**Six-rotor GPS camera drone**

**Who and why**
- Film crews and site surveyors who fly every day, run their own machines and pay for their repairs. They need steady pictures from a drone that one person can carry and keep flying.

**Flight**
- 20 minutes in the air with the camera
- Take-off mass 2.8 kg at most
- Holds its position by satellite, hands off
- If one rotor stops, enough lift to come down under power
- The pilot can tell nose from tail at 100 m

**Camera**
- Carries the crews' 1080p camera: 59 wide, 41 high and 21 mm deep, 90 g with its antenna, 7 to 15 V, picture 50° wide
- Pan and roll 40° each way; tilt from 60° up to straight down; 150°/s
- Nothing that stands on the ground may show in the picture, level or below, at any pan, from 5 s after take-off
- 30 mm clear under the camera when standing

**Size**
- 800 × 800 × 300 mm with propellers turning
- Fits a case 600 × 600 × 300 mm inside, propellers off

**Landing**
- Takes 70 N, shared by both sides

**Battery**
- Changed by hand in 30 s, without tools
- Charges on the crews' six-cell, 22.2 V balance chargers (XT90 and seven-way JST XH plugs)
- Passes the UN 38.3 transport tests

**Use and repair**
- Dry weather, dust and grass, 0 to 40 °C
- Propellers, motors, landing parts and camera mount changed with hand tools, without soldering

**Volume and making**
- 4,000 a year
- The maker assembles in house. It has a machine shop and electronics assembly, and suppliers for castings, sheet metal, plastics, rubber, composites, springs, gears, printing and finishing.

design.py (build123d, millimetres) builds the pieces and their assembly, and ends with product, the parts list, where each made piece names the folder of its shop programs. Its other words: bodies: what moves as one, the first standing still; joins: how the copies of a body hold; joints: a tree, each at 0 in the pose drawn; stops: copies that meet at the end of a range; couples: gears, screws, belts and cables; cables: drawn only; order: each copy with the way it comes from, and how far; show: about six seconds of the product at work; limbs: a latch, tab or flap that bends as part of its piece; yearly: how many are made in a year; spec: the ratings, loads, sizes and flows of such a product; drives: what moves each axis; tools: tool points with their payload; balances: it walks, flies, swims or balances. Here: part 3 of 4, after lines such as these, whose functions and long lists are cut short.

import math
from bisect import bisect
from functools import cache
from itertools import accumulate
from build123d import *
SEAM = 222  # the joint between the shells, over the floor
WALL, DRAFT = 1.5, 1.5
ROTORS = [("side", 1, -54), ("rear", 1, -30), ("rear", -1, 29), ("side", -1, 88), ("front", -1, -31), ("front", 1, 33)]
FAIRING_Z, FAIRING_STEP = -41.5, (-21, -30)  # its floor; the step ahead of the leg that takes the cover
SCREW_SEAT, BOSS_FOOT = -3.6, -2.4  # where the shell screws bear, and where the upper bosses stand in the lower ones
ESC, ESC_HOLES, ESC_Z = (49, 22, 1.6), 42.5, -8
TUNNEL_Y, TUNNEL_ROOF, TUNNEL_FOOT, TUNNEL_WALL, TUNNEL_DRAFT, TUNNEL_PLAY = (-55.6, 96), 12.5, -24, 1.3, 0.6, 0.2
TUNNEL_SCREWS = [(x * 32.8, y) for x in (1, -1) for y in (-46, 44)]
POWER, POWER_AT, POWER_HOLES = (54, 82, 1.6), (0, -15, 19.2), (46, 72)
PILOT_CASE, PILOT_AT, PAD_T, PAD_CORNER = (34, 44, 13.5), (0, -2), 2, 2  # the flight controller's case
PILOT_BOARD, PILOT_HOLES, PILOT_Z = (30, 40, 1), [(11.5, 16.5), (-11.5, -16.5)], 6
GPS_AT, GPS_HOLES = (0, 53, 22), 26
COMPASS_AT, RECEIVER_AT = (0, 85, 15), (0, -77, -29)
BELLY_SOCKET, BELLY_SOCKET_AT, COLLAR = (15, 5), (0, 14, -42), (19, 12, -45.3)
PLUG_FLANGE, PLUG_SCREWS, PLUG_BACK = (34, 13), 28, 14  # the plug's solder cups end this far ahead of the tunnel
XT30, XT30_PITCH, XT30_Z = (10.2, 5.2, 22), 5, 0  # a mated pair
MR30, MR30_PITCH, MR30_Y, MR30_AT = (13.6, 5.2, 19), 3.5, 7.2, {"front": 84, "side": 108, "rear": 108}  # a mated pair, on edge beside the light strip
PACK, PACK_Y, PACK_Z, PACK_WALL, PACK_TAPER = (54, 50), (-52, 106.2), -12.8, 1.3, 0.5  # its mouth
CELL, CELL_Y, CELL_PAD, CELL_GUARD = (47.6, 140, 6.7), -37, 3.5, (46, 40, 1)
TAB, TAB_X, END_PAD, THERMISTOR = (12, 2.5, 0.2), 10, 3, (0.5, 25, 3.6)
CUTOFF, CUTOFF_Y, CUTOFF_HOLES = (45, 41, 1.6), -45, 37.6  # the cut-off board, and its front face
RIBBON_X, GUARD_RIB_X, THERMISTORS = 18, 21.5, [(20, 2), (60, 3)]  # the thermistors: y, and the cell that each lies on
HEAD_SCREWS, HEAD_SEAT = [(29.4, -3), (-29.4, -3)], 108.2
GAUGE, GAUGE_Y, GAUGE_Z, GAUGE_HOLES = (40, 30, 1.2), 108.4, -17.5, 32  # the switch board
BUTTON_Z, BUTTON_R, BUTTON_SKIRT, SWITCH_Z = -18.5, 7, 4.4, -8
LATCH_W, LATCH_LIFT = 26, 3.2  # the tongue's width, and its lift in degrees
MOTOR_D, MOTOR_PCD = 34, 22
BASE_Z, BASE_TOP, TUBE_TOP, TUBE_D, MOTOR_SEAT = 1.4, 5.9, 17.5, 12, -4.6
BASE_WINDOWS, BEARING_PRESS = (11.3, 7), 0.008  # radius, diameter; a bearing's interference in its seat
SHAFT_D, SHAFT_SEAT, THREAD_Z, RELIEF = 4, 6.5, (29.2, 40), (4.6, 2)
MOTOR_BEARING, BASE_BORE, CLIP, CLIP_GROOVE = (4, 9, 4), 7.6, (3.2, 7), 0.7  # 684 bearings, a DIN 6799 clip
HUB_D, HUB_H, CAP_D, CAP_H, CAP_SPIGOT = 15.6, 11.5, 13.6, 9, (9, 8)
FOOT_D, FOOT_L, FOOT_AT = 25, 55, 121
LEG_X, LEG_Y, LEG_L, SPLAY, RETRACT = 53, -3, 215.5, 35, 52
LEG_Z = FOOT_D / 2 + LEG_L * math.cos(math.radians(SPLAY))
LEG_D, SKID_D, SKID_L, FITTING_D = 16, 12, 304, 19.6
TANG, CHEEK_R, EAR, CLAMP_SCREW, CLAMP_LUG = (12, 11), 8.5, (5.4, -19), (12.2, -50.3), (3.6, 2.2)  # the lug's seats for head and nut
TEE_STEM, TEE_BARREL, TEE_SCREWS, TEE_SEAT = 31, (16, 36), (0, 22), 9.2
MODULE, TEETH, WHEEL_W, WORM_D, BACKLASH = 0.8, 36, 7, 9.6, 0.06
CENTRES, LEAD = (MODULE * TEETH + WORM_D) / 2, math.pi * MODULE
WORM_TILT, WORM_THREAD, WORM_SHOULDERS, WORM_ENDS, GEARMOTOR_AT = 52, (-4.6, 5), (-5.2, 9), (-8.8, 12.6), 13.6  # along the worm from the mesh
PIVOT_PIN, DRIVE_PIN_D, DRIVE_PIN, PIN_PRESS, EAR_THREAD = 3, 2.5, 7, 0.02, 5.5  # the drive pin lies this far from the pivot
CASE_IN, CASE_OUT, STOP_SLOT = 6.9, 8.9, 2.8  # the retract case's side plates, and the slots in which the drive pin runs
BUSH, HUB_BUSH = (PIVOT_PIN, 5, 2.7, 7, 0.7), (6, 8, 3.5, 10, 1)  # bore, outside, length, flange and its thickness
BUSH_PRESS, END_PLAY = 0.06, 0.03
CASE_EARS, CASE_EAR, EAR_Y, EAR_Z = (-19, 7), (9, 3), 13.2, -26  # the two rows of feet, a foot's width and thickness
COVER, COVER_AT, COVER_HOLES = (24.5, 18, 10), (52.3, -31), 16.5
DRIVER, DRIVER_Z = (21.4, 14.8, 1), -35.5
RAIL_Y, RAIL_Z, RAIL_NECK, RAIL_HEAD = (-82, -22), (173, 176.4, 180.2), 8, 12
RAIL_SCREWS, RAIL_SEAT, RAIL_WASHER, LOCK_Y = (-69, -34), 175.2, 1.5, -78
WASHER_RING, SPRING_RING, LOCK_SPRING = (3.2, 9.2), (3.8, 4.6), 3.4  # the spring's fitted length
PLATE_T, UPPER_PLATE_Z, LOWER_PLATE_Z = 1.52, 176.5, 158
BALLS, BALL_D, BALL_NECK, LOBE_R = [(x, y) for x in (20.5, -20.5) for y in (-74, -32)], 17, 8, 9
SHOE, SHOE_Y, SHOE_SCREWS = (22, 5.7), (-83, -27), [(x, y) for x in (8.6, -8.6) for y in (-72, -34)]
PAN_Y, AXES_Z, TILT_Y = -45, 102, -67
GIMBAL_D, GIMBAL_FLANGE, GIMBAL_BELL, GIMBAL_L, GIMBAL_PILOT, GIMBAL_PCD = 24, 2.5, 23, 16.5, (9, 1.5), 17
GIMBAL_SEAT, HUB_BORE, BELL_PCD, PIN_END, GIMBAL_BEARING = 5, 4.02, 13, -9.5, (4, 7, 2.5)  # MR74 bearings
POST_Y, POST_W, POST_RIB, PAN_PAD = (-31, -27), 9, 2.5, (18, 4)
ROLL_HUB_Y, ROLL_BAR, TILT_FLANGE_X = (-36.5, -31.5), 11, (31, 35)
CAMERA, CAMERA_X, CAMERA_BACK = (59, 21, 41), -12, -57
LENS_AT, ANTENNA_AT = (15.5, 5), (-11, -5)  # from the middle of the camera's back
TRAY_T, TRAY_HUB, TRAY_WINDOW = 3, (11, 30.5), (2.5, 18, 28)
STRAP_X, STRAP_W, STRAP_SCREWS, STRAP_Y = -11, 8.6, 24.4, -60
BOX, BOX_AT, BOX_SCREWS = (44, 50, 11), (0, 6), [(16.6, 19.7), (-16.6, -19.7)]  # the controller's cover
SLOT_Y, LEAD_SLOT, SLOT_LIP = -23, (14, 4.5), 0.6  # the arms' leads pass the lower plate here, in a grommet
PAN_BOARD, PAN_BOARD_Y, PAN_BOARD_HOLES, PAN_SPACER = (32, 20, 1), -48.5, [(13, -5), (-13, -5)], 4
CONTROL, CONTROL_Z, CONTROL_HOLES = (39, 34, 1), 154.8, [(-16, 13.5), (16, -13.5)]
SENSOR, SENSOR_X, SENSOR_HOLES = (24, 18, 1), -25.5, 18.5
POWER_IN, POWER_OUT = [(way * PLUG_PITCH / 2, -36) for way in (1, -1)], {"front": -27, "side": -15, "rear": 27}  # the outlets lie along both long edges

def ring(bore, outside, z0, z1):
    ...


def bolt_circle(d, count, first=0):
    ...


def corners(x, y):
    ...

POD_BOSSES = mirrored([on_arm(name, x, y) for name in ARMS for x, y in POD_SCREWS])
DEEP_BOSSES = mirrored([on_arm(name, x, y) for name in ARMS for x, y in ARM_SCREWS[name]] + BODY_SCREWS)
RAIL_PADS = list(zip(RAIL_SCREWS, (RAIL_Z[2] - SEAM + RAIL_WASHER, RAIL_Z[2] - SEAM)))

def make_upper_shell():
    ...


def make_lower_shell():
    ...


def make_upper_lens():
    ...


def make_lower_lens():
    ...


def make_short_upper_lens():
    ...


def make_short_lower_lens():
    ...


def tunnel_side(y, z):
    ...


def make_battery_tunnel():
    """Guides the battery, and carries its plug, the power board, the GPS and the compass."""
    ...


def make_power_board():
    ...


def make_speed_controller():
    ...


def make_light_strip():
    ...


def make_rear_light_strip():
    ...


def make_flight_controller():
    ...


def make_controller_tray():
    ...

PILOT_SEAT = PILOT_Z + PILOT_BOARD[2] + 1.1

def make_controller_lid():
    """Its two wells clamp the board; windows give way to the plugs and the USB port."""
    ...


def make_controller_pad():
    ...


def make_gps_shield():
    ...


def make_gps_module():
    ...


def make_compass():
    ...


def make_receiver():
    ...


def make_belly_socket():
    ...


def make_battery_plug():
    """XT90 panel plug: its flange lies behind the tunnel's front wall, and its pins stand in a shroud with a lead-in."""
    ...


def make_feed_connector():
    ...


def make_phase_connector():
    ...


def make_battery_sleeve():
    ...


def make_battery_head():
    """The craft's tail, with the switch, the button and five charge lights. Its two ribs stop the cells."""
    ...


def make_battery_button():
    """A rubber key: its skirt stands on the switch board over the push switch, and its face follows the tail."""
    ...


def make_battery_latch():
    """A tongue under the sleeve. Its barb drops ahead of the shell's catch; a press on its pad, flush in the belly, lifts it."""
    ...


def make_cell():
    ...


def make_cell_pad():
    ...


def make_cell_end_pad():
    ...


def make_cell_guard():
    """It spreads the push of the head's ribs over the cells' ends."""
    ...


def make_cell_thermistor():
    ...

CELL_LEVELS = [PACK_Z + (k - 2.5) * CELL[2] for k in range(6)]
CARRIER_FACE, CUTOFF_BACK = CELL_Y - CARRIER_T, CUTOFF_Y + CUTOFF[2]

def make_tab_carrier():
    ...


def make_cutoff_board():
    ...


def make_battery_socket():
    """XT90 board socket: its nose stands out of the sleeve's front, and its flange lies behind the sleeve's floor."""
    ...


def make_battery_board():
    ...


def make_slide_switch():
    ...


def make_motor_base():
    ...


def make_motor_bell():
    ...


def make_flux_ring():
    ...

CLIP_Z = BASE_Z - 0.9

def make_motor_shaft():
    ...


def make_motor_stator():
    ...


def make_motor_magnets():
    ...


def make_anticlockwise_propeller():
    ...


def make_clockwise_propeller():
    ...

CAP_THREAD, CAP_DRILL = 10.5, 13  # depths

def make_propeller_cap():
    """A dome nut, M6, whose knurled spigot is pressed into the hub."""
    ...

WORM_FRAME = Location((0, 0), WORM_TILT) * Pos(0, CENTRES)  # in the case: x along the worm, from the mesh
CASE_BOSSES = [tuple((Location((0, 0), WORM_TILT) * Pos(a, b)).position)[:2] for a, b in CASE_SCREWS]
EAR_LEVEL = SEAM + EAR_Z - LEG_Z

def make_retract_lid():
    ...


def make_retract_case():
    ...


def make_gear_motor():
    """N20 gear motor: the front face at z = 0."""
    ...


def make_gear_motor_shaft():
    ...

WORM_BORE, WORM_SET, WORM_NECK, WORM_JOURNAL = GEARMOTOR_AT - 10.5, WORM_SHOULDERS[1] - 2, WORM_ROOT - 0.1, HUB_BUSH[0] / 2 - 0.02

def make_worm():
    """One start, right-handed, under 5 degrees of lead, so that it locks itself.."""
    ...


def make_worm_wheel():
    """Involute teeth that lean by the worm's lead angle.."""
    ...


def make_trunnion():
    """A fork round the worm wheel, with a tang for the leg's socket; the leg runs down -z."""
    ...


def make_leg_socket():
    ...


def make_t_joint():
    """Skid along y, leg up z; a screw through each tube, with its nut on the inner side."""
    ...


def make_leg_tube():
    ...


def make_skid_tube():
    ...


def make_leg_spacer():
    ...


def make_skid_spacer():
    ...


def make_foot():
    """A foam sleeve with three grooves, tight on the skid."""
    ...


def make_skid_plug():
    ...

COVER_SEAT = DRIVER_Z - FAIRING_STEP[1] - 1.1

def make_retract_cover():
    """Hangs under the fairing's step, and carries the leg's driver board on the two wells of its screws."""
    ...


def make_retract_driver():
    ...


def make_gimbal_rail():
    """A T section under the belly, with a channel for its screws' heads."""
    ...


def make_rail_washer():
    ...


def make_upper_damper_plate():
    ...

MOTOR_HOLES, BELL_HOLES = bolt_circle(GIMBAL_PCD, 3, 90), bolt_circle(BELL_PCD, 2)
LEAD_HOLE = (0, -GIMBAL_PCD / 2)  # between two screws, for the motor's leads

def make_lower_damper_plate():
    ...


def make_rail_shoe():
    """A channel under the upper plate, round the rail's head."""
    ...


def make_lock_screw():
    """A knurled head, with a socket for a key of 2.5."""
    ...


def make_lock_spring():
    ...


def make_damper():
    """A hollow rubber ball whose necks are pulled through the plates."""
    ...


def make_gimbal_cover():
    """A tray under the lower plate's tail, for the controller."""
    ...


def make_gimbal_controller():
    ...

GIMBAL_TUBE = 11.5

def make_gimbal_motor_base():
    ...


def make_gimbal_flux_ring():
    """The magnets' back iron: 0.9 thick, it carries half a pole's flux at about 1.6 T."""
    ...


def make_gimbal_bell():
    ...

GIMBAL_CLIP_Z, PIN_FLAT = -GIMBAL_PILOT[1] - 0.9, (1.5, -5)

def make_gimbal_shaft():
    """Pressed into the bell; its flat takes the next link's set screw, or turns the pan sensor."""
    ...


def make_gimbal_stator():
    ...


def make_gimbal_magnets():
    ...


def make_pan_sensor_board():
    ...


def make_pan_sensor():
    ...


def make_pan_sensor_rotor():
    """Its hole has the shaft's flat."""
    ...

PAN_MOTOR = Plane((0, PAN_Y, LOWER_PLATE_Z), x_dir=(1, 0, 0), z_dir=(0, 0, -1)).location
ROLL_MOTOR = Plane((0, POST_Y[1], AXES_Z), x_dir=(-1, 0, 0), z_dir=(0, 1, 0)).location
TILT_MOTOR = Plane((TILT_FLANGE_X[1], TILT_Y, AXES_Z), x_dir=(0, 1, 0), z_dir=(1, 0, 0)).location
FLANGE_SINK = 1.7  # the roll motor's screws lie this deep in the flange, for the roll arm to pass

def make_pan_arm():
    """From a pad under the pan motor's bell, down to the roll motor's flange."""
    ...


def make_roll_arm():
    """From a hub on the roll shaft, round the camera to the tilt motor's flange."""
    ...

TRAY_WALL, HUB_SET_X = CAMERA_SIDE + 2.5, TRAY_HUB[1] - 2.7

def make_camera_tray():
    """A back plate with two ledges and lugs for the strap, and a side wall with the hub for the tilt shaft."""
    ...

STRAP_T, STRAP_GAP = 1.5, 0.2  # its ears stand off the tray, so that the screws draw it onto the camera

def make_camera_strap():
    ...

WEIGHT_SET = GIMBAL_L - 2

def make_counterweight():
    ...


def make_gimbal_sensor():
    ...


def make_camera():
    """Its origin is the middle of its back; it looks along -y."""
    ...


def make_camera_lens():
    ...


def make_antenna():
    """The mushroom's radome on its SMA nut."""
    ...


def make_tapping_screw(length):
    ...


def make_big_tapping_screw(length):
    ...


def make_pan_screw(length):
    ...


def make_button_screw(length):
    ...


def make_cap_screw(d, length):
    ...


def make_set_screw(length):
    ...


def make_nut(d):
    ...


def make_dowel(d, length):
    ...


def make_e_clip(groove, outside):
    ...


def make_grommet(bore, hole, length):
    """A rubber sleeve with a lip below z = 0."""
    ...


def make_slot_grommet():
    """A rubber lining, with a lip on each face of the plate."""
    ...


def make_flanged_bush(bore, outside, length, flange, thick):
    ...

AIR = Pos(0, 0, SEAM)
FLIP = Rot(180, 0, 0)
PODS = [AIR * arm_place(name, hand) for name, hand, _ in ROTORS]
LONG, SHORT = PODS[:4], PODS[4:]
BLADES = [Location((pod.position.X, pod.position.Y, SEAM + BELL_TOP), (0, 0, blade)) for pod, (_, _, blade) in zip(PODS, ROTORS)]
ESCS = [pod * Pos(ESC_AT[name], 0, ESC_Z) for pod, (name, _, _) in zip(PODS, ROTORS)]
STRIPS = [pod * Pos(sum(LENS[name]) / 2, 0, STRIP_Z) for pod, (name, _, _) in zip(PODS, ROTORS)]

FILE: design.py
POWER_PLACE = AIR * Pos(POWER_AT)
PILOT_PLACE = AIR * Pos(*PILOT_AT, POWER_AT[2] + POWER[2] + PAD_T)
GPS_PLACE = AIR * Pos(GPS_AT)
GAUGE_PLACE = AIR * Plane((0, GAUGE_Y, GAUGE_Z), x_dir=(-1, 0, 0), z_dir=(0, 1, 0)).location

CUTOFF_PLACE = AIR * Plane((0, CUTOFF_BACK, PACK_Z), x_dir=(1, 0, 0), z_dir=(0, -1, 0)).location
FEEDS = [AIR * Pos(hand * tunnel_side(y := POWER_AT[1] + POWER_OUT[name], XT30_Z), y, XT30_Z) * Rot(0, -hand * TUNNEL_DRAFT, -hand * PACK_TAPER) * Pos(hand * XT30[1] / 2) * Rot(0, 0, 90) for name, hand, _ in ROTORS]
PHASES = [pod * Pos(MR30_AT[name], MR30_Y) * Rot(0, 90, 0) for pod, (name, _, _) in zip(PODS, ROTORS)]
PIVOTS = [Location((hand * LEG_X, LEG_Y, LEG_Z), (0, 0, 90 - 90 * hand)) for hand in (1, -1)]  # left, right: the same pieces, turned round
CASES = [pivot * Rot(90, 0, 0) for pivot in PIVOTS]
WORMS = [case * WORM_FRAME * Plane((0, 0, 0), x_dir=(0, -1, 0), z_dir=(1, 0, 0)).location for case in CASES]
LEGS = [pivot * Rot(0, -SPLAY, 0) for pivot in PIVOTS]
TEES = [leg * Pos(0, 0, -LEG_L) for leg in LEGS]
SKID_ENDS = [tee * Rot(way * 90, 0, 0) for tee in TEES for way in (1, -1)]
COVERS = [AIR * Pos(hand * COVER_AT[0], COVER_AT[1], 0) for hand in (1, -1)]
GIMBAL_MOTORS = [PAN_MOTOR, ROLL_MOTOR, TILT_MOTOR]
BOX_PLACE = Pos(*BOX_AT, LOWER_PLATE_Z)
PAN_BOARD_PLACE = Pos(0, PAN_BOARD_Y, LOWER_PLATE_Z + PLATE_T + PAN_SPACER)
PAN_POT_PLACE = PAN_BOARD_PLACE * Pos(0, PAN_Y - PAN_BOARD_Y, PAN_BOARD[2])
CAMERA_PLACE = Pos(CAMERA_X, CAMERA_BACK, AXES_Z)
SENSOR_PLACE = Plane((SENSOR_X, CAMERA_BACK + TRAY_T + 0.3, AXES_Z), x_dir=(-1, 0, 0), z_dir=(0, 1, 0)).location
SHOE_FLOOR = UPPER_PLATE_Z - SHOE[1]
PLUG_FACE = TUNNEL_Y[0] - TUNNEL_WALL - 0.12
TO_FRONT, TO_REAR, TO_LEFT, TO_RIGHT = Rot(90, 0, 0), Rot(-90, 0, 0), Rot(0, 90, 0), Rot(0, -90, 0)  # z turned that way

if __name__ == "__main__":
    screw_6, screw_16, pan_4, pan_5, pan_6 = make_tapping_screw(6.5), make_tapping_screw(16), *map(make_pan_screw, (4, 5, 6))
    upper_lens, lower_lens, short_upper_lens, short_lower_lens = make_upper_lens(), make_lower_lens(), make_short_upper_lens(), make_short_lower_lens()
    base, bell, flux_ring, shaft, wound, poles = make_motor_base(), make_motor_bell(), make_flux_ring(), make_motor_shaft(), make_motor_stator(), make_motor_magnets()
    inner_684, outer_684, inner_74, outer_74 = ring(4, 5.6, 0, 4), ring(5.9, 9, 0, 4), ring(4, 5, 0, 2.5), ring(5.6, 7, 0, 2.5)
    shim, small_shim, clip, wave_washer = ring(4.05, 5.5, 0, 0.3), ring(4.05, 5, 0, 0.3), make_e_clip(*CLIP), ring(3.2, 7, 0, 0.5)
    acw, cw, cap, button_10 = make_anticlockwise_propeller(), make_clockwise_propeller(), make_propeller_cap(), make_button_screw(10)
    esc, strip, rear_strip, cell, cell_pad = make_speed_controller(), make_light_strip(), make_rear_light_strip(), make_cell(), make_cell_pad()
    case, lid, gear_motor, gear_shaft, worm, wheel = make_retract_case(), make_retract_lid(), make_gear_motor(), make_gear_motor_shaft(), make_worm(), make_worm_wheel()
    trunnion, bush, cover, driver, socket, tee_joint = make_trunnion(), make_flanged_bush(*BUSH), make_retract_cover(), make_retract_driver(), make_leg_socket(), make_t_joint()
    leg_tube, skid_tube, foot, plug, tee_screw, tee_nut = make_leg_tube(), make_skid_tube(), make_foot(), make_skid_plug(), make_cap_screw(2, 20), make_nut(2)
    leg_spacer, skid_spacer, hub_bush, screw_13 = make_leg_spacer(), make_skid_spacer(), make_flanged_bush(*HUB_BUSH), make_big_tapping_screw(13)
    feed_pair, phase_pair, thermistor = make_feed_connector(), make_phase_connector(), make_cell_thermistor()
    damper, small_base, small_bell, small_shaft = make_damper(), make_gimbal_motor_base(), make_gimbal_bell(), make_gimbal_shaft()
    small_stator, small_poles, small_ring, set_3 = make_gimbal_stator(), make_gimbal_magnets(), make_gimbal_flux_ring(), make_set_screw(3)
    grommet, small_grommet = make_grommet(5.6, BASE_WINDOWS[1], BASE_TOP - BASE_Z), make_grommet(1.8, 3, GIMBAL_FLANGE + 4)
    assembly = Compound(children=[
        AIR * make_lower_shell(),  # Lower shell-1
        AIR * make_upper_shell(),  # Upper shell-1
        *[pod * upper_lens for pod in LONG],  # Upper lens
        *[pod * lower_lens for pod in LONG],  # Lower lens
        *[pod * short_upper_lens for pod in SHORT],  # Short upper lens
        *[pod * short_lower_lens for pod in SHORT],  # Short lower lens
        *[AIR * Pos(x, y, SCREW_SEAT) * FLIP * screw_6 for x, y in POD_BOSSES + DEEP_BOSSES],  # Shell screw
        *[place * strip for place in STRIPS[:1] + STRIPS[3:]],  # Light strip
        *[place * rear_strip for place in STRIPS[1:3]],  # Rear light strip
        *[place * esc for place in ESCS],  # Speed controller
        *[place * Pos(way * ESC_HOLES / 2, 0, ESC[2]) * screw_6 for place in ESCS for way in (1, -1)],  # Speed controller screw
        *[place * phase_pair for place in PHASES],  # Phase connector
        *[place * feed_pair for place in FEEDS],  # Feed connector
        AIR * make_battery_tunnel(),  # Battery tunnel-1
        *[AIR * Pos(x, y, TUNNEL_FOOT + WALL) * screw_6 for x, y in TUNNEL_SCREWS],  # Tunnel screw
        AIR * Pos(0, TUNNEL_Y[0], PACK_Z) * make_battery_plug(),  # Battery plug-1
        *[AIR * Pos(way * PLUG_SCREWS / 2, PLUG_FACE, PACK_Z) * TO_FRONT * pan_4 for way in (1, -1)],  # Plug screw
        POWER_PLACE * make_power_board(),  # Power board-1
        *[POWER_PLACE * Pos(x, y, POWER[2]) * screw_6 for x, y in corners(*POWER_HOLES)],  # Power board screw
        PILOT_PLACE * Pos(0, 0, -PAD_T) * make_controller_pad(),  # Controller pad-1
        PILOT_PLACE * make_controller_tray(),  # Controller tray-1
        PILOT_PLACE * Pos(0, 0, PILOT_Z) * make_flight_controller(),  # Flight controller-1
        PILOT_PLACE * make_controller_lid(),  # Controller lid-1
        *[PILOT_PLACE * Pos(x, y, PILOT_SEAT) * screw_6 for x, y in PILOT_HOLES],  # Controller screw
        GPS_PLACE * make_gps_shield(),  # GPS shield-1
        GPS_PLACE * Pos(0, 0, 0.3) * make_gps_module(),  # GPS module-1
        *[GPS_PLACE * Pos(x, y, 1.5) * screw_6 for x, y in corners(GPS_HOLES, GPS_HOLES)],  # GPS screw
        AIR * Pos(COMPASS_AT) * make_compass(),  # Compass-1
        AIR * Pos(RECEIVER_AT) * make_receiver(),  # Receiver-1
        AIR * Pos(BELLY_SOCKET_AT) * make_belly_socket(),  # Belly socket-1
        # Battery
        AIR * make_battery_sleeve(),  # Battery sleeve-1
        AIR * make_battery_head(),  # Battery head-1
        AIR * make_battery_latch(),  # Battery latch-1
        AIR * make_battery_button(),  # Battery button-1
        *[AIR * Pos(0, CELL_Y, z) * cell for z in CELL_LEVELS],  # Cell
        *[AIR * Pos(0, CELL_Y + CELL[1] / 2, PACK_Z + z) * cell_pad for z in (-3 * CELL[2] - CELL_PAD, 3 * CELL[2])],  # Cell pad
        *[AIR * Pos((CELL[0] + THERMISTOR[0]) / 2, y, CELL_LEVELS[k]) * thermistor for y, k in THERMISTORS],  # Cell thermistor
        AIR * Pos(0, CELL_Y + CELL[1], PACK_Z) * TO_REAR * make_cell_end_pad(),  # Cell end pad-1
        AIR * Pos(0, PACK_Y[1] - CELL_GUARD[2], PACK_Z) * TO_REAR * make_cell_guard(),  # Cell guard-1
        AIR * make_tab_carrier(),  # Tab carrier-1
        CUTOFF_PLACE * make_cutoff_board(),  # Cut-off board-1
        *[CUTOFF_PLACE * Pos(way * CUTOFF_HOLES / 2, 0, CUTOFF[2]) * screw_6 for way in (1, -1)],  # Cut-off board screw
        AIR * Pos(0, PACK_Y[0], PACK_Z) * make_battery_socket(),  # Battery socket-1
        GAUGE_PLACE * make_battery_board(),  # Battery board-1
        *[GAUGE_PLACE * Pos(way * GAUGE_HOLES / 2, 0) * FLIP * screw_6 for way in (1, -1)],  # Battery board screw
        AIR * Pos(0, 128.7, SWITCH_Z) * make_slide_switch(),  # Slide switch-1
        *[AIR * Pos(x, HEAD_SEAT, z) * TO_REAR * screw_6 for x, z in HEAD_SCREWS],  # Battery screw
        # Motors and propellers
        *[pod * base for pod in PODS],  # Motor base
        *[pod * Pos(BASE_WINDOWS[0], 0, BASE_Z) * grommet for pod in PODS],  # Motor grommet
        *[pod * wound for pod in PODS],  # Motor stator
        *[pod * Pos(0, 0, z) * outer_684 for pod in PODS for z in (BASE_Z, TUBE_TOP - 4)],  # Motor bearing outer
        *[pod * Pos(0, 0, z) * inner_684 for pod in PODS for z in (BASE_Z, TUBE_TOP - 4)],  # Motor bearing inner
        *[pod * bell for pod in PODS],  # Motor bell
        *[pod * flux_ring for pod in PODS],  # Flux ring
        *[pod * poles for pod in PODS],  # Motor magnets
        *[pod * shaft for pod in PODS[0::2]],  # Right-hand shaft
        *[pod * shaft for pod in PODS[1::2]],  # Left-hand shaft
        *[pod * Pos(0, 0, BASE_Z - 0.3) * shim for pod in PODS],  # Motor shim
        *[pod * Pos(0, 0, CLIP_Z) * clip for pod in PODS],  # Motor clip
        *[pod * Pos(x, y, MOTOR_SEAT) * FLIP * button_10 for pod in PODS for x, y in bolt_circle(MOTOR_PCD, 4, 45)],  # Motor screw
        *[place * acw for place in BLADES[0::2]],  # Anticlockwise propeller
        *[place * cw for place in BLADES[1::2]],  # Clockwise propeller
        *[place * Pos(0, 0, HUB_H) * cap for place in BLADES[0::2]],  # Black cap
        *[place * Pos(0, 0, HUB_H) * cap for place in BLADES[1::2]],  # Silver cap
        # Retracts and legs
        *[place * case for place in CASES],  # Retract case
        *[place * lid for place in CASES],  # Retract lid
        *[place * Pos(x, y, CASE_OUT) * screw_16 for place in CASES for x, y in CASE_BOSSES],  # Case screw
        *[place * turn * Pos(0, 0, CASE_IN - BUSH[4]) * bush for place in CASES for turn in (Rot(0, 0, 0), FLIP)],  # Pivot bush
        *[place * turn * Pos(0, 0, TANG[1] / 2) * wave_washer for place in CASES for turn in (Rot(0, 0, 0), FLIP)],  # Pivot washer
        *[place * Pos(0, 0, WORM_SHOULDERS[0] - END_PLAY) * FLIP * bush for place in WORMS],  # Worm bush
        *[place * Pos(0, 0, WORM_SHOULDERS[1] + END_PLAY) * hub_bush for place in WORMS],  # Worm hub bush
        *[place * Pos(0, 0, GEARMOTOR_AT) * Rot(180, 0, 0) * gear_motor for place in WORMS],  # Gear motor
        *[place * Pos(0, 0, GEARMOTOR_AT) * Rot(180, 0, 0) * gear_shaft for place in WORMS],  # Gear motor shaft
        *[place * worm for place in WORMS],  # Worm
        *[place * Pos(4, 0, WORM_SET) * TO_LEFT * set_3 for place in WORMS],  # Worm set screw
        *[place * Rot(0, 0, WORM_TILT + 90) * wheel for place in CASES],  # Worm wheel
        *[place * Pos(0, 0, -9) * make_dowel(PIVOT_PIN, 18) for place in CASES],  # Pivot pin
        *[leg * Pos(0, -9, -DRIVE_PIN) * TO_REAR * make_dowel(DRIVE_PIN_D, 18) for leg in LEGS],  # Drive pin
        *[leg * trunnion for leg in LEGS],  # Trunnion
        *[pivot * Pos(x, way * EAR_Y, EAR_LEVEL + CASE_EAR[1]) * screw_13 for pivot in PIVOTS for x in CASE_EARS for way in (1, -1)],  # Retract screw
        *[place * Pos(0, 0, FAIRING_STEP[1]) * cover for place in COVERS],  # Retract cover
        *[place * Pos(0, 0, DRIVER_Z) * driver for place in COVERS],  # Retract driver
        *[place * Pos(way * COVER_HOLES / 2, 0, FAIRING_STEP[1] + COVER_SEAT) * FLIP * screw_6 for place in COVERS for way in (1, -1)],  # Cover screw
        *[leg * socket for leg in LEGS],  # Leg socket
        *[leg * Pos(EAR[0], -TANG[1] / 2 - 1.8, EAR[1]) * TO_FRONT * pan_6 for leg in LEGS],  # Socket screw
        *[leg * Pos(CLAMP_SCREW[0], -CLAMP_LUG[0], CLAMP_SCREW[1]) * TO_FRONT * make_cap_screw(2.5, 8) for leg in LEGS],  # Clamp screw
        *[leg * Pos(CLAMP_SCREW[0], CLAMP_LUG[1], CLAMP_SCREW[1]) * TO_REAR * Rot(0, 0, 30) * make_nut(2.5) for leg in LEGS],  # Clamp nut
        *[leg * leg_tube for leg in LEGS],  # Leg tube
        *[tee * tee_joint for tee in TEES],  # T-joint
        *[tee * TO_FRONT * skid_tube for tee in TEES],  # Skid tube
        *[tee * Pos(0, 0, TEE_SCREWS[1]) * leg_spacer for tee in TEES],  # Leg spacer
        *[tee * TO_FRONT * skid_spacer for tee in TEES],  # Skid spacer
        *[tee * Pos(TEE_SEAT, 0, z) * TO_LEFT * tee_screw for tee in TEES for z in TEE_SCREWS],  # T-joint screw
        *[tee * Pos(-TEE_SEAT, 0, z) * Plane.YZ.location * FLIP * tee_nut for tee in TEES for z in TEE_SCREWS],  # T-joint nut
        *[end * Pos(0, 0, FOOT_AT) * foot for end in SKID_ENDS],  # Foot
        *[end * Pos(0, 0, SKID_L / 2) * plug for end in SKID_ENDS],  # Skid plug
        # Gimbal and camera
        *[AIR * Pos(0, y, z) * FLIP * ring(3, 4, -4, 0) for y, z in RAIL_PADS],  # Rail insert
        make_gimbal_rail(),  # Gimbal rail-1
        Pos(0, RAIL_SCREWS[0], RAIL_Z[2]) * make_rail_washer(),  # Rail washer-1
        Pos(0, RAIL_SCREWS[0], RAIL_SEAT) * FLIP * button_10,  # Front rail screw-1
        Pos(0, RAIL_SCREWS[1], RAIL_SEAT) * FLIP * make_button_screw(8),  # Rear rail screw-1
        Pos(0, 0, UPPER_PLATE_Z) * make_upper_damper_plate(),  # Upper damper plate-1
        make_rail_shoe(),  # Rail shoe-1
        *[Pos(x, y, UPPER_PLATE_Z + PLATE_T) * pan_5 for x, y in SHOE_SCREWS],  # Shoe screw
        Pos(0, LOCK_Y, SHOE_FLOOR - LOCK_SPRING) * FLIP * make_lock_screw(),  # Lock screw-1
        Pos(0, LOCK_Y, SHOE_FLOOR - LOCK_SPRING) * make_lock_spring(),  # Lock spring-1
        *[Pos(x, y, (UPPER_PLATE_Z + LOWER_PLATE_Z + PLATE_T) / 2) * damper for x, y in BALLS],  # Damper
        Pos(0, 0, LOWER_PLATE_Z) * make_lower_damper_plate(),  # Lower damper plate-1
        Pos(0, SLOT_Y, LOWER_PLATE_Z) * make_slot_grommet(),  # Slot grommet-1
        BOX_PLACE * make_gimbal_cover(),  # Gimbal cover-1
        Pos(*BOX_AT, CONTROL_Z) * make_gimbal_controller(),  # Gimbal controller-1
        *[Pos(*BOX_AT, CONTROL_Z) * Pos(x, y, CONTROL[2]) * screw_6 for x, y in CONTROL_HOLES],  # Gimbal board screw
        *[BOX_PLACE * Pos(x, y, PLATE_T) * screw_6 for x, y in BOX_SCREWS],  # Gimbal cover screw
        *[motor * small_base for motor in GIMBAL_MOTORS],  # Gimbal motor base
        *[motor * Pos(*LEAD_HOLE, GIMBAL_FLANGE) * FLIP * small_grommet for motor in GIMBAL_MOTORS],  # Gimbal grommet
        *[motor * small_stator for motor in GIMBAL_MOTORS],  # Gimbal stator
        *[motor * Pos(0, 0, z) * outer_74 for motor in GIMBAL_MOTORS for z in (-GIMBAL_PILOT[1], GIMBAL_TUBE - GIMBAL_BEARING[2])],  # Gimbal bearing outer
        *[motor * Pos(0, 0, z) * inner_74 for motor in GIMBAL_MOTORS for z in (-GIMBAL_PILOT[1], GIMBAL_TUBE - GIMBAL_BEARING[2])],  # Gimbal bearing inner
        *[motor * small_bell for motor in GIMBAL_MOTORS],  # Gimbal bell
        *[motor * small_ring for motor in GIMBAL_MOTORS],  # Gimbal flux ring
        *[motor * small_poles for motor in GIMBAL_MOTORS],  # Gimbal magnets
        *[motor * small_shaft for motor in GIMBAL_MOTORS],  # Gimbal shaft
        *[motor * Pos(0, 0, -GIMBAL_PILOT[1] - 0.3) * small_shim for motor in GIMBAL_MOTORS],  # Gimbal shim
        *[motor * Pos(0, 0, GIMBAL_CLIP_Z) * clip for motor in GIMBAL_MOTORS],  # Gimbal clip
        *[PAN_MOTOR * Pos(x, y, -PLATE_T) * FLIP * pan_4 for x, y in MOTOR_HOLES],  # Pan motor screw
        *[ROLL_MOTOR * Pos(x, y, FLANGE_SINK - 4) * FLIP * pan_5 for x, y in MOTOR_HOLES],  # Roll motor screw
        *[TILT_MOTOR * Pos(x, y, -4) * FLIP * pan_6 for x, y in MOTOR_HOLES],  # Tilt motor screw
        PAN_BOARD_PLACE * make_pan_sensor_board(),  # Pan sensor board-1
        PAN_POT_PLACE * make_pan_sensor(),  # Pan sensor-1
        PAN_POT_PLACE * make_pan_sensor_rotor(),  # Pan sensor rotor-1
        *[PAN_BOARD_PLACE * Pos(x, y, -PAN_SPACER) * ring(2.2, 4, 0, PAN_SPACER) for x, y in PAN_BOARD_HOLES],  # Pan sensor spacer
        *[PAN_BOARD_PLACE * Pos(x, y, PAN_BOARD[2]) * make_pan_screw(10) for x, y in PAN_BOARD_HOLES],  # Pan sensor screw
        *[PAN_BOARD_PLACE * Pos(x, y, -PAN_SPACER - PLATE_T) * FLIP * tee_nut for x, y in PAN_BOARD_HOLES],  # Pan sensor nut
        make_pan_arm(),  # Pan arm-1
        *[PAN_MOTOR * Pos(x, y, GIMBAL_L + PAN_PAD[1]) * pan_6 for x, y in BELL_HOLES],  # Pan arm screw
        make_roll_arm(),  # Roll arm-1
        make_camera_tray(),  # Camera tray-1
        *[Pos(x, y, AXES_Z + PIN_FLAT[0] + 3) * set_3 for x, y in ((0, sum(ROLL_HUB_Y) / 2), (HUB_SET_X, TILT_Y))],  # Hub set screw
        TILT_MOTOR * make_counterweight(),  # Counterweight-1
        TILT_MOTOR * Pos(0, -GIMBAL_BELL / 2 - 2, WEIGHT_SET) * TO_FRONT * make_set_screw(2),  # Counterweight screw-1
        SENSOR_PLACE * make_gimbal_sensor(),  # Gimbal sensor-1
        *[SENSOR_PLACE * Pos(way * SENSOR_HOLES / 2, 0, -0.3) * ring(2.2, 5, 0, 0.3) for way in (1, -1)],  # Sensor washer
        *[SENSOR_PLACE * Pos(way * SENSOR_HOLES / 2, 0, SENSOR[2]) * pan_4 for way in (1, -1)],  # Sensor screw
        CAMERA_PLACE * make_camera(),  # Camera-1
        CAMERA_PLACE * Pos(LENS_AT[0], -CAMERA[1], LENS_AT[1]) * TO_FRONT * make_camera_lens(),  # Camera lens-1
        CAMERA_PLACE * Pos(-CAMERA[0] / 2 - 1, *ANTENNA_AT) * TO_RIGHT * make_antenna(),  # Antenna-1
        make_camera_strap(),  # Camera strap-1
        *[Pos(STRAP_X, STRAP_Y - STRAP_GAP - STRAP_T, AXES_Z + way * STRAP_SCREWS) * TO_FRONT * pan_4 for way in (1, -1)],  # Strap screw
    ])


# ================================================================ The product
def at(place, x=0.0, y=0.0, z=0.0):
    return [round(v, 3) for v in (place * Pos(x, y, z)).position]


def way(place, x=0.0, y=0.0, z=0.0):
    return [round(a - b, 4) for a, b in zip((place * Pos(x, y, z)).position, place.position)]


def copies(name, count, first=1):
    return [f"{name}-{k}" for k in range(first, first + count)]


def share(name, each, k):
    """The copies that belong to unit k, where each unit has so many."""
    return copies(name, each, each * (k - 1) + 1)


def put(names, come_from=None, travel=30):
    names = [names] if isinstance(names, str) else names
    return {"put": names, "from": come_from, "travel": travel} if come_from else {"put": names}


def made(material, finish, folder=None, **more):
    return {"folder": folder, "material": material, "finish": finish, **more}


def bought(name, finish=None, material=None, grams=None, **more):
    return {key: value for key, value in {"bought": name, "finish": finish, "material": material, "grams": grams, **more}.items() if value}


def thread(d, pitch, start, end, male=False):
    return {"male": male, "d": d, "pitch": pitch, "from": list(start), "to": list(end)}


WHITE, BLACK, DARK, BRIGHT, ALLOY = "#f4f4f6 plastic", "black plastic", "black anodised", "aluminium", "aluminium 6061-T6"
UP, DOWN, FORE, AFT, LEFT, RIGHT = [0, 0, 1], [0, 0, -1], [0, -1, 0], [0, 1, 0], [1, 0, 0], [-1, 0, 0]
SHAFT_THREAD = [thread(6, 1, (0, 0, THREAD_Z[1]), (0, 0, THREAD_Z[0]), True)]
CAP_NUT = [thread(6, 1, (0, 0, -CAP_SPIGOT[1]), (0, 0, CAP_THREAD - CAP_SPIGOT[1]))]
SMA_AT = (-CAMERA[0] / 2, *ANTENNA_AT)
MOTOR_KIT, GIMBAL_KIT = "frameless outrunner motor 2808, 12 slots, 14 poles, 500 rpm/V, 22.2 V 15 A", "frameless gimbal motor 1805, 12 slots, 14 poles, 12 V 0.5 A"
GEAR_MOTOR, CAMERA_UNIT, MR74 = "N20 gear motor 6 V 150:1", "1080p camera with 5.8 GHz transmitter, 7 to 15 V", "miniature ball bearing MR74ZZ, 4 x 7 x 2.5"
PAN_UNIT = "rotary position sensor SV01, 10 k, for a shaft of 4 with a flat"

pieces = {
    **{name: made("PC-ABS", WHITE) for name in ("Lower shell", "Upper shell", "Battery sleeve", "Battery head")},
    **{name: made("PC", "#d9dbe2 plastic") for name in ("Upper lens", "Lower lens", "Short upper lens", "Short lower lens")},
    "Battery latch": made("PC-ABS", WHITE), "Battery button": made("silicone", "#c9cace plastic"), "Battery tunnel": made("ABS", WHITE), "Tab carrier": made("PC-ABS", BLACK),
    **{name: made("ABS", BLACK) for name in ("Controller tray", "Controller lid", "Gimbal cover")},
    **{name: made("FR4", "green") for name in ("Power board", "Speed controller", "Light strip", "Rear light strip", "Flight controller", "Battery board", "Retract driver", "Gimbal controller", "Gimbal sensor",
                                               "Cut-off board", "Pan sensor board")},
    "GPS shield": made("brass C260", "brass"), **{name: made("foam", "dark grey foam") for name in ("Controller pad", "Cell pad", "Cell end pad")}, "Cell guard": made("PC", BLACK),
    "Motor base": made(ALLOY, BRIGHT), "Motor bell": made(ALLOY, BRIGHT), "Flux ring": made("free-cutting steel 11SMnPb30", "#1c1c1e paint"),
    "Right-hand shaft": made("stainless steel 303", "stainless steel", threads=SHAFT_THREAD), "Left-hand shaft": made("stainless steel 303", "stainless steel", threads=SHAFT_THREAD),
    "Anticlockwise propeller": made("PA6-GF30", WHITE), "Clockwise propeller": made("PA6-GF30", WHITE),
    "Black cap": made(ALLOY, DARK, threads=CAP_NUT), "Silver cap": made(ALLOY, BRIGHT, threads=CAP_NUT),
    "Retract case": made("PA6-GF30", BLACK), "Retract lid": made("PA6-GF30", BLACK), "Retract cover": made("ABS", WHITE),
    "Worm": made("free-cutting steel 11SMnPb30", "blackened steel"), "Worm wheel": made("phosphor bronze", "bronze"), "Trunnion": made(ALLOY, BRIGHT),
    "Leg spacer": made("ABS", BLACK), "Skid spacer": made("ABS", BLACK),
    "Leg socket": made("PA6-GF30", WHITE), "T-joint": made("PA6-GF30", WHITE), "Foot": made("foam", "#18181a foam", inside="#b3202c foam"), "Skid plug": made("rubber EPDM", "black rubber"),
    **{name: made(ALLOY, DARK) for name in ("Gimbal rail", "Rail shoe", "Gimbal motor base", "Gimbal bell", "Pan arm", "Roll arm", "Camera tray")}, "Camera strap": made("PA6-GF30", BLACK),
    "Upper damper plate": made("aluminium 5052-H32", DARK), "Lower damper plate": made("aluminium 5052-H32", DARK), "Damper": made("silicone", "#d4d4d8 plastic"),
    "Gimbal flux ring": made("free-cutting steel 11SMnPb30", "blackened steel"), "Gimbal shaft": made("alloy steel 42CrMo4", "blackened steel"), "Counterweight": made(ALLOY, "#9a9a9e anodised"),

    "Rail washer": made("rubber EPDM", "black rubber"), "Lock spring": made("stainless steel 304", "stainless steel"),
    **{name: bought("TAPPING 2.2x6.5") for name in ("Shell screw", "Speed controller screw", "Tunnel screw", "Power board screw", "Controller screw", "GPS screw", "Battery board screw",
                                                    "Battery screw", "Cut-off board screw", "Cover screw", "Gimbal board screw", "Gimbal cover screw")},
    **{name: bought("ISO7045 M2x4") for name in ("Plug screw", "Pan motor screw", "Strap screw", "Sensor screw")},
    "Shoe screw": bought("ISO7045 M2x5"), "Roll motor screw": bought("ISO7045 M2x5"), "Tilt motor screw": bought("ISO7045 M2x6"),
    "Socket screw": bought("ISO7045 M2x6"), "Pan arm screw": bought("ISO7045 M2x6"),
    "Sensor washer": bought("NYLON M2"), "Pivot washer": bought("DIN137 M3"), "Case screw": bought("TAPPING 2.2x16"), "Retract screw": bought("TAPPING 2.9x13"),
    "Pan sensor screw": bought("ISO7045 M2x10"), "Pan sensor nut": bought("ISO4032 M2"), "Pan sensor spacer": bought("nylon spacer 2.2 x 4 x 4", BLACK, "PA6", 0.04),
    "Pan sensor": bought(PAN_UNIT, BLACK, "PA6", 0.3), "Pan sensor rotor": bought(PAN_UNIT, WHITE, "PA6", 0.06),
    "Motor screw": bought("ISO7380 M3x10"), "Front rail screw": bought("ISO7380 M3x10"), "Rear rail screw": bought("ISO7380 M3x8"), "Rail insert": bought("INSERT M3x4"),
    "Clamp screw": bought("ISO4762 M2.5x8"), "Clamp nut": bought("ISO4032 M2.5"), "T-joint screw": bought("ISO4762 M2x20"), "T-joint nut": bought("ISO4032 M2"),
    "Worm set screw": bought("ISO4026 M2x3"), "Hub set screw": bought("ISO4026 M2x3"), "Counterweight screw": bought("ISO4026 M2x2"),
    "Pivot pin": bought("ISO2338 3x18"), "Drive pin": bought("ISO2338 2.5x18"), "Motor clip": bought("DIN6799 3.2"), "Gimbal clip": bought("DIN6799 3.2"),
    "Motor bearing outer": bought("BEARING 684"), "Motor bearing inner": bought("BEARING 684"),
    "Gimbal bearing outer": bought(MR74, "steel", "steel", 0.2), "Gimbal bearing inner": bought(MR74, "steel", "steel", 0.12),
    "Motor shim": bought("shim ring 4 x 5.5 x 0.3", "steel", "steel", 0.03), "Gimbal shim": bought("shim ring 4 x 5 x 0.3", "steel", "steel", 0.02),  # picked by thickness to take up the end play
    "Pivot bush": bought("flanged sintered bronze bush 3 x 5 x 2.7", "bronze", "bronze", 0.35), "Worm bush": bought("flanged sintered bronze bush 3 x 5 x 2.7", "bronze", "bronze", 0.35),
    "Worm hub bush": bought("flanged sintered bronze bush 6 x 8 x 3.5", "bronze", "bronze", 0.7),
    "Motor grommet": bought("sleeve grommet for a hole of 7", "black rubber", "rubber", 0.1), "Gimbal grommet": bought("sleeve grommet for a hole of 3", "black rubber", "rubber", 0.05),
    "Slot grommet": bought("oval grommet for a slot of 14 x 4.5", "black rubber", "rubber", 0.1),
    "Lock screw": bought("knurled thumb screw M3 x 12 with hexagon socket, aluminium head", "steel", "steel", 2.6, threads=[thread(3, 0.5, (0, 0, 0), (0, 0, -12), True)]),
    "Motor stator": bought(MOTOR_KIT, "copper", "steel", 29), "Motor magnets": bought(MOTOR_KIT, "nickel", "steel", 7.5),
    "Gimbal stator": bought(GIMBAL_KIT, "copper", "steel", 7.5), "Gimbal magnets": bought(GIMBAL_KIT, "nickel", "steel", 3.4),
    "Gear motor": bought(GEAR_MOTOR, "steel", "steel", 9), "Gear motor shaft": bought(GEAR_MOTOR, "steel", "steel", 0.7),
    "Leg tube": bought("carbon fibre tube 16 x 14, cut and drilled", "#1a1a1c plastic", "carbon fibre", 12.4),
    "Skid tube": bought("carbon fibre tube 12 x 10, cut and drilled", "#1a1a1c plastic", "carbon fibre", 16.3),
    "Cell": bought("lithium polymer pouch cell 3.7 V 5400 mAh", BRIGHT, "aluminium", 114),
    "Battery plug": bought("XT90 panel plug 90 A", "yellow plastic", "PA6", 10, threads=[thread(2, 0.4, (x, 0, 0), (x, PACK_Y[0] - TUNNEL_Y[0], 0)) for x in (PLUG_SCREWS / 2, -PLUG_SCREWS / 2)]),
    "Battery socket": bought("XT90 board socket 90 A", "yellow plastic", "PA6", 7), "Slide switch": bought("slide switch 30 V 0.5 A", BLACK, "PA6", 0.8),
    "Feed connector": bought("XT30 plug and socket, 15 A", "yellow plastic", "PA6", 1.6), "Phase connector": bought("MR30 plug and socket, 15 A", "yellow plastic", "PA6", 2),
    "Cell thermistor": bought("film NTC thermistor 10 k", "#b9792a plastic", "PET", 0.05),
    "GPS module": bought("GPS module with patch antenna, 5 V", "#b9a58a plastic", "FR4", 12), "Compass": bought("three-axis compass module, 5 V", "green", "FR4", 2),
    "Receiver": bought("2.4 GHz 7-channel radio receiver, 5 V", BLACK, "ABS", 11), "Belly socket": bought("keyed 9-pin socket on its carrier", WHITE, "PA6", 1),
    "Camera": bought(CAMERA_UNIT, "#dcdde1 plastic", "ABS", 68, threads=[thread(6.35, 0.706, SMA_AT, (SMA_AT[0] - 6, *ANTENNA_AT), True)]), "Camera lens": bought(CAMERA_UNIT, BLACK, "glass", 12),
    "Antenna": bought("5.8 GHz mushroom antenna, SMA", WHITE, "ABS", 10, threads=[thread(6.35, 0.706, (0, 0, 0), (0, 0, 5))]),
}
for name, piece in pieces.items():
    if "folder" in piece:
        piece["folder"] = name.lower().replace(" ", "_").replace("-", "_")

bodies, joins, joints, stops, couples, drives, groups = {"frame": ["Lower shell-1"]}, [], [], [], [], [], []


def outrunner(unit, k, place, base, ring, shaft, grommet_side):
    """One motor, built up from its parts: its joins and its steps. Gives the copies that stand, and those that turn."""
    bell, wound, poles, shim, clip, grommet = (f"{unit} {name}-{k}" for name in ("bell", "stator", "magnets", "shim", "clip", "grommet"))
    outer, inner = share(f"{unit} bearing outer", 2, k), share(f"{unit} bearing inner", 2, k)
    out, back = way(place, z=1), way(place, z=-1)
    joins.extend([[wound, base, "glue"], [poles, ring, "glue"], [shaft, bell, "press"], [clip, shaft, "snap"]])
    # The outer rings get retaining compound too; the inner rings only slide onto the shaft, and their balls keep them in place
    joins.extend([*([o, base, "press"] for o in outer), *([i, shaft, "press"] for i in inner)])
    joins.extend([[grommet, base, "press"], [ring, bell, "press"]])
    groups.append({"group": f"{unit} rotor {k}", "steps": [put(bell), put(shaft, back, 45), put(ring, back), put(poles, back, 35)]})
    groups.append({"group": f"{unit} {k}", "steps": [put(base), put(grommet, way(place, z=grommet_side), 18), put([outer[0], inner[0]], back, 10), put([outer[1], inner[1]], out, 10), put(wound, out, 20),
                                                     put(f"@{unit} rotor {k}", out, 35), put(shim, back, 12), put(clip, way(place, x=-1), 25)]})
    return [base, grommet, wound, *outer], [bell, ring, poles, shaft, shim, clip, *inner]


# Rotors: 500 rpm/V on 22.2 V gives 9,000 rpm and 9 N under load; 0.019 N m an ampere gives 0.14 at 7.5 A and 0.27 at 14 A, the speed controllers' limit
for k, pod in enumerate(PODS, 1):
    n, odd = (k + 1) // 2, k % 2
    prop, nut = f"{'Anticlockwise' if odd else 'Clockwise'} propeller-{n}", f"{'Black' if odd else 'Silver'} cap-{n}"
    bodies[f"rotor {k}"] = outrunner("Motor", k, pod, f"Motor base-{k}", f"Flux ring-{k}", f"{'Right' if odd else 'Left'}-hand shaft-{n}", -1)[1] + [prop, nut]
    joins.append([nut, prop, "press"])
    groups.append({"group": f"propeller {k}", "steps": [put(prop), put(nut, UP, 12)]})
    joints.append({"name": f"rotor {k}", "type": "hinge", "on": "frame", "moves": f"rotor {k}", "at": at(pod, z=10), "axis": UP if odd else DOWN})
    drives.append({"joint": f"rotor {k}", "by": [f"Motor stator-{k}", f"Motor magnets-{k}"], "rated": 0.14, "peak": 0.27, "speed": 54000})

# Legs: 0.03 N m at 90 rpm from the gear motor, through 36:1 at 37%, gives 0.4 N m and 15 degrees a second; a leg's weight asks 0.1.
# A landing of 4.3 N m puts 300 N on the teeth (142 MPa at the root of one; 46 standing), and pulls each outer foot up with 96 N (31 MPa)
for k, (side, case, worm, leg) in enumerate(zip(("left", "right"), CASES, WORMS, LEGS), 1):
    one = lambda name: f"{name}-{k}"
    bushes, washers, feet, plugs = (share(name, 2, k) for name in ("Pivot bush", "Pivot washer", "Foot", "Skid plug"))
    lid_side, case_side = way(case, z=1), way(case, z=-1)
    bodies[f"{side} leg"] = [*map(one, ("Trunnion", "Worm wheel", "Pivot pin", "Drive pin", "Leg socket", "Socket screw", "Clamp screw", "Clamp nut", "Leg tube", "T-joint", "Skid tube")),
                             one("Leg spacer"), one("Skid spacer"), *share("T-joint screw", 2, k), *share("T-joint nut", 2, k), *washers, *feet, *plugs]
    bodies[f"{side} worm"] = [*map(one, ("Worm", "Gear motor shaft", "Worm set screw"))]
    joins += [[bushes[0], one("Retract lid"), "press"], [bushes[1], one("Retract case"), "press"], [one("Pivot pin"), one("Trunnion"), "press"], [one("Drive pin"), one("Trunnion"), "press"],
              [one("Leg socket"), one("Leg tube"), "clamp"], *([piece, one("Skid tube"), "press"] for piece in feet + plugs),
              [one("Leg spacer"), one("Leg tube"), "glue"], [one("Skid spacer"), one("Skid tube"), "glue"]]
    joints += [{"name": f"{side} leg", "type": "hinge", "on": "frame", "moves": f"{side} leg", "at": at(case), "axis": lid_side, "range": [0, RETRACT], "lifted": True},
               {"name": f"{side} worm", "type": "hinge", "on": "frame", "moves": f"{side} worm", "at": at(worm), "axis": way(worm, z=1), "range": [0, TEETH * RETRACT], "lifted": True}]
    stops += [{"joint": f"{side} leg", "at": end, "between": [one("Drive pin"), one("Retract case")]} for end in (0, RETRACT)]
    couples.append({"follows": f"{side} leg", "drive": f"{side} worm", "ratio": 1 / TEETH, "between": [one("Worm wheel"), one("Worm")]})
    drives.append({"joint": f"{side} worm", "by": [one("Gear motor"), one("Gear motor shaft")], "rated": 0.03, "peak": 0.1, "speed": 540})
    groups += [
        {"group": f"{side} worm", "steps": [put(one("Worm")), put(one("Worm hub bush"), way(worm, z=1), 8), put([one("Gear motor"), one("Gear motor shaft")], way(worm, z=1), 15),
                                            put(one("Worm set screw"), way(worm, x=1), 8), put(one("Worm bush"), way(worm, z=-1), 8)]},
        {"group": f"{side} fork", "steps": [put(one("Trunnion")), put(one("Worm wheel"), way(leg, z=1)), put([one("Pivot pin"), one("Drive pin")], lid_side, 20),
                                            put(washers[0], lid_side, 8), put(washers[1], case_side, 8)]},
        {"group": f"{side} lid", "steps": [put(one("Retract lid")), put(bushes[0], case_side, 15)]},
        # The pinned fork goes into the open case along the wheel's slanting teeth
        {"group": f"{side} retract", "steps": [put(one("Retract case")), put(bushes[1], lid_side, 15), put(f"@{side} worm", lid_side, 15),
                                               {**put(f"@{side} fork", lid_side, 20), "lead": round(TEETH * LEAD * WORM_D / MODULE), "at": at(case)},
                                               put(f"@{side} lid", lid_side, 15), put(share("Case screw", 3, k), lid_side, 15)]},
        {"group": f"{side} leg tube", "steps": [put(one("Leg tube")), put(one("Leg spacer"), way(leg, z=-1), 20)]},
        {"group": f"{side} skid tube", "steps": [put(one("Skid tube")), put(one("Skid spacer"), case_side, 160)]},
        {"group": f"{side} skid", "steps": [put(one("T-joint")), put(f"@{side} skid tube", FORE, 180), put(f"@{side} leg tube", way(leg, z=1)),
                                            put(share("T-joint nut", 2, k), way(leg, x=-1), 8), put(share("T-joint screw", 2, k), way(leg, x=1), 25),
                                            put(feet[0], lid_side, 65), put(feet[1], case_side, 65), put(plugs[0], lid_side, 15), put(plugs[1], case_side, 15)]}]

# Gimbal: three like motors, direct drive
(_, pan_turns), (roll_stands, roll_turns), (tilt_stands, tilt_turns) = (
    outrunner("Gimbal", k, motor, f"Gimbal motor base-{k}", f"Gimbal flux ring-{k}", f"Gimbal shaft-{k}", 1) for k, motor in enumerate(GIMBAL_MOTORS, 1))
bodies["pan"] = [*pan_turns, "Pan sensor rotor-1", "Pan arm-1", *copies("Pan arm screw", 2), *roll_stands, *copies("Roll motor screw", 3)]
bodies["roll"] = [*roll_turns, "Roll arm-1", "Hub set screw-1", *tilt_stands, *copies("Tilt motor screw", 3)]
bodies["tilt"] = [*tilt_turns, "Camera tray-1", "Hub set screw-2", "Counterweight-1", "Counterweight screw-1", "Gimbal sensor-1", *copies("Sensor washer", 2), *copies("Sensor screw", 2),
                  "Camera-1", "Camera lens-1", "Antenna-1", "Camera strap-1", *copies("Strap screw", 2)]
for k, (name, on, motor, axis, span) in enumerate(zip(("pan", "roll", "tilt"), ("frame", "pan", "roll"), GIMBAL_MOTORS, (UP, AFT, RIGHT), ([-40, 40], [-45, 45], [-135, 90])), 1):
    joints.append({"name": name, "type": "hinge", "on": on, "moves": name, "at": at(motor, z=5), "axis": axis, "range": span})
    drives.append({"joint": name, "by": [f"Gimbal stator-{k}", f"Gimbal magnets-{k}"], "rated": 0.02, "peak": 0.03, "speed": 200})

# Battery: it slides out aft once its latch is lifted
CELLS = copies("Cell", 6)
bodies["battery"] = [*(f"Battery {name}-1" for name in ("sleeve", "head", "latch", "button", "socket", "board")), *CELLS, *copies("Cell pad", 2), *copies("Cell thermistor", 2), "Cell end pad-1", "Cell guard-1",
                     "Tab carrier-1", "Cut-off board-1", *copies("Cut-off board screw", 2), *copies("Battery board screw", 2), *copies("Battery screw", 2), "Slide switch-1"]
joints.append({"name": "battery", "type": "slide", "on": "frame", "moves": "battery", "at": [0, 20, SEAM + PACK_Z], "axis": AFT, "range": [0, 175], "comes_out": True, "after": {"latch": LATCH_LIFT}})
stops.append({"joint": "battery", "at": 0, "between": ["Battery sleeve-1", "Battery plug-1"]})
LIGHTS = ["Light strip-1", *copies("Rear light strip", 2), *copies("Light strip", 3, 2)]
UPPER_LENSES, LOWER_LENSES = copies("Upper lens", 4) + copies("Short upper lens", 2), copies("Lower lens", 4) + copies("Short lower lens", 2)
joins += [*([name, "Upper shell-1", "glue"] for name in UPPER_LENSES), *([name, "Lower shell-1", "glue"] for name in (*LOWER_LENSES, "Receiver-1", "Belly socket-1")),
          *([light, name, "glue"] for light, name in zip(LIGHTS, LOWER_LENSES)), *([name, "Lower shell-1", "press"] for name in copies("Rail insert", 2)),
          ["Compass-1", "Battery tunnel-1", "glue"], ["Controller pad-1", "Power board-1", "glue"], ["Controller tray-1", "Controller pad-1", "glue"],
          *([a, b, "glue"] for a, b in zip(["Cell pad-1", *CELLS], [*CELLS, "Cell pad-2"])), ["Battery latch-1", "Battery sleeve-1", "glue"], ["Battery socket-1", "Cut-off board-1", "solder"],
          ["Cell end pad-1", CELLS[2], "glue"], ["Cell guard-1", "Cell end pad-1", "glue"], *([f"Cell thermistor-{n}", CELLS[k], "glue"] for n, (_, k) in enumerate(THERMISTORS, 1)),
          *([name, "Battery tunnel-1", "glue"] for name in copies("Feed connector", 6)), ["Pan sensor-1", "Pan sensor board-1", "solder"],
          ["Slide switch-1", "Battery head-1", "glue"], ["Slot grommet-1", "Lower damper plate-1", "snap"],
          *([ball, f"{plate} damper plate-1", "snap"] for ball in copies("Damper", 4) for plate in ("Upper", "Lower"))]

order = [
    *groups,
    {"group": "upper shell", "steps": [put("Upper shell-1"), put(UPPER_LENSES, DOWN)]},
    {"group": "flight controller", "steps": [put("Controller tray-1"), put("Flight controller-1", UP), put("Controller lid-1", UP), put(copies("Controller screw", 2), UP, 15), put("Controller pad-1", DOWN)]},
    {"group": "tunnel", "steps": [put("Battery tunnel-1"), put("Battery plug-1", AFT, 170), put(copies("Plug screw", 2), FORE, 10)]},
    {"group": "cut-off board", "steps": [put("Cut-off board-1"), put("Battery socket-1", FORE, 10)]},
    {"group": "cells", "steps": [put("Cell pad-1"), *(put(name, UP, 15) for name in (*CELLS, "Cell pad-2")), put(copies("Cell thermistor", 2), LEFT, 10), put("Cell end pad-1", AFT, 10), put("Cell guard-1", AFT, 10),
                                 put("Tab carrier-1", FORE, 10), put("@cut-off board", FORE, 25), put(copies("Cut-off board screw", 2), FORE, 15)]},
    {"group": "battery head", "steps": [put("Battery head-1"), put(["Battery button-1", "Slide switch-1"], FORE), put("Battery board-1", FORE), put(copies("Battery board screw", 2), FORE, 12)]},
    {"group": "battery", "steps": [put("Battery sleeve-1"), put("Battery latch-1", DOWN, 15), put("@cells", AFT, 175), put("@battery head", AFT), put(copies("Battery screw", 2), AFT, 25)]},
    {"group": "tray", "steps": [put("Camera tray-1"), put(copies("Sensor washer", 2), AFT, 10), put("Gimbal sensor-1", AFT, 10), put(copies("Sensor screw", 2), AFT, 10)]},
    {"group": "roll arm", "steps": [put("Roll arm-1"), put("@Gimbal 3", LEFT), put(copies("Tilt motor screw", 3), RIGHT, 10), put("@tray", RIGHT, 15), put("Hub set screw-2", UP, 10),
                                    put("Counterweight-1", LEFT), put("Counterweight screw-1", DOWN, 8)]},
    {"group": "gimbal cover", "steps": [put("Gimbal cover-1"), put("Gimbal controller-1", UP), put(copies("Gimbal board screw", 2), UP, 12)]},
    {"group": "upper plate", "steps": [put("Rail shoe-1"), put("Upper damper plate-1", UP), put(copies("Shoe screw", 4), UP, 10)]},
    {"group": "pan arm", "steps": [put("Pan arm-1"), put("@Gimbal 2", AFT), put(copies("Roll motor screw", 3), FORE, 10), put("@roll arm", FORE, 15), put("Hub set screw-1", UP, 10)]},
    {"group": "pan sensor", "steps": [put("Pan sensor board-1"), put(["Pan sensor-1", "Pan sensor rotor-1"], UP, 10)]},
    # The gimbal's leads are plugged in last, from above, through the lower plate's window
    {"group": "gimbal", "steps": [put("Lower damper plate-1"), put("Slot grommet-1", UP, 10), put("@Gimbal 1", DOWN), put(copies("Pan motor screw", 3), UP, 10),
                                  put("@gimbal cover", DOWN), put(copies("Gimbal cover screw", 2), UP, 12),
                                  put(copies("Pan sensor spacer", 2), UP, 10), put("@pan sensor", UP, 10), put(copies("Pan sensor screw", 2), UP, 15), put(copies("Pan sensor nut", 2), DOWN, 20),
                                  put("@pan arm", DOWN), put(copies("Pan arm screw", 2), DOWN, 10), put(copies("Damper", 4), UP, 15), put("@upper plate", UP, 15)]},
    put("Lower shell-1"), put(copies("Rail insert", 2), DOWN, 10), put([*LOWER_LENSES, "Belly socket-1", "Receiver-1"], UP, 50), put(LIGHTS, UP),
    *({"put": [f"@{side} retract"], "path": [way(leg, z=36), [0, 0, 60]]} for side, leg in zip(("left", "right"), LEGS)), put(copies("Retract screw", 8), UP, 45),
    *(put(f"@Motor {k}", UP) for k in range(1, 7)), put(copies("Motor screw", 24), DOWN, 15),
    put(copies("Speed controller", 6), UP), put(copies("Speed controller screw", 12), UP, 15), put(copies("Phase connector", 6), UP),
    put("@tunnel", UP, 50), put(copies("Tunnel screw", 4), UP, 45), put(["Power board-1", "GPS shield-1", "Compass-1"], UP), put(copies("Power board screw", 4), UP, 15),
    put("GPS module-1", UP), put(copies("GPS screw", 4), UP, 15), put("@flight controller", UP), put(copies("Feed connector", 6), UP, 35),
    put("@upper shell", UP, 55), put(copies("Shell screw", len(POD_BOSSES + DEEP_BOSSES)), DOWN, 50),
    put(copies("Retract driver", 2), DOWN), put(copies("Retract cover", 2), DOWN), put(copies("Cover screw", 4), DOWN, 15),
    *(step for k, (side, leg) in enumerate(zip(("left", "right"), LEGS), 1) for step in (
        put(f"Leg socket-{k}", way(leg, z=-1), 25), put(f"Socket screw-{k}", way(leg, y=-1), 10), put(f"@{side} skid", way(leg, z=-1), 25),
        put(f"Clamp screw-{k}", way(leg, y=-1), 15), put(f"Clamp nut-{k}", way(leg, y=1), 10))),
    put("Rail washer-1", DOWN, 10), put("Gimbal rail-1", DOWN, 15), put(["Front rail screw-1", "Rear rail screw-1"], DOWN, 15),
    put("@gimbal", FORE, 130), put("Lock spring-1", DOWN, 15), put("Lock screw-1", DOWN, 20),
    put(["Camera-1", "Camera lens-1"], FORE), put("Camera strap-1", FORE), put(copies("Strap screw", 2), FORE, 10), put("Antenna-1", RIGHT, 15),
    *(put(f"@propeller {k}", UP, 20) for k in range(1, 7)), put("@battery", AFT, 175),
]


# ================================================================ Cables
cables = []


def lay(d, colours, *route, across=(1, 0, 0), fan=0):
    """A lead of one core for each colour, side by side, straight from corner to corner and bent round each. A name in the route is the body that carries what follows;
    the corner after it is a slack loop, as wide as its neighbours let it be. At both ends the cores may fan out to a pitch."""
    body, path, loops = "frame", [], []
    for item in route:
        if isinstance(item, str):
            body, loops = item, loops + [len(path)] * bool(path)
        else:
            path.append((body, Vector(item)))
    cores, runs = colours.split(), [b - a for (_, a), (_, b) in zip(path, path[1:])]
    ways = [run.normalized() for run in runs]
    bends = [0, *(math.tan(math.radians(a.get_angle(b)) / 2) for a, b in zip(runs, runs[1:])), 0]
    radii = [0, *(min(max(6, 3 + len(cores) / 2) * d, *(runs[i].length / (bends[i] + bends[i + 1] + 1e-6) for i in (k - 1, k))) for k in range(1, len(runs))), 0]
    for k in loops:
        radii[k] = min((runs[min(j, k)].length - (j not in loops) * radii[j] * bends[j]) / (bends[k] + (j in loops) * bends[j]) for j in (k - 1, k + 1))
    sides = [(Vector(across) - ways[0] * ways[0].dot(Vector(across))).normalized()]
    for a, b in zip(ways, ways[1:]):  # the cores don't twist
        sides.append(sides[-1] - (a + b) * (sides[-1].dot(b) / (1 + a.dot(b))))
    through = [(*path[0], 0)]
    for k in range(1, len(runs)):
        for sign, i in ((-1, k - 1), (1, k)):
            spot = path[k][1] + ways[i] * (sign * radii[k] * bends[k])
            if min((spot - other).length for other in (through[-1][1], path[-1][1])) > d:
                through.append((path[i][0], spot, i))
    through.append((*path[-1], -1))
    for k, colour in enumerate(cores):
        asides = [pitch * (k - (len(cores) - 1) / 2) for pitch in (fan or d, *[d] * (len(through) - 2), fan or d)]
        points = [[name, [round(v, 2) for v in spot + sides[i] * aside], [round(v, 3) for v in ways[i]]] for (name, spot, i), aside in zip(through, asides)]
        cables.append({"d": d, "finish": f"{colour} rubber", "through": points})
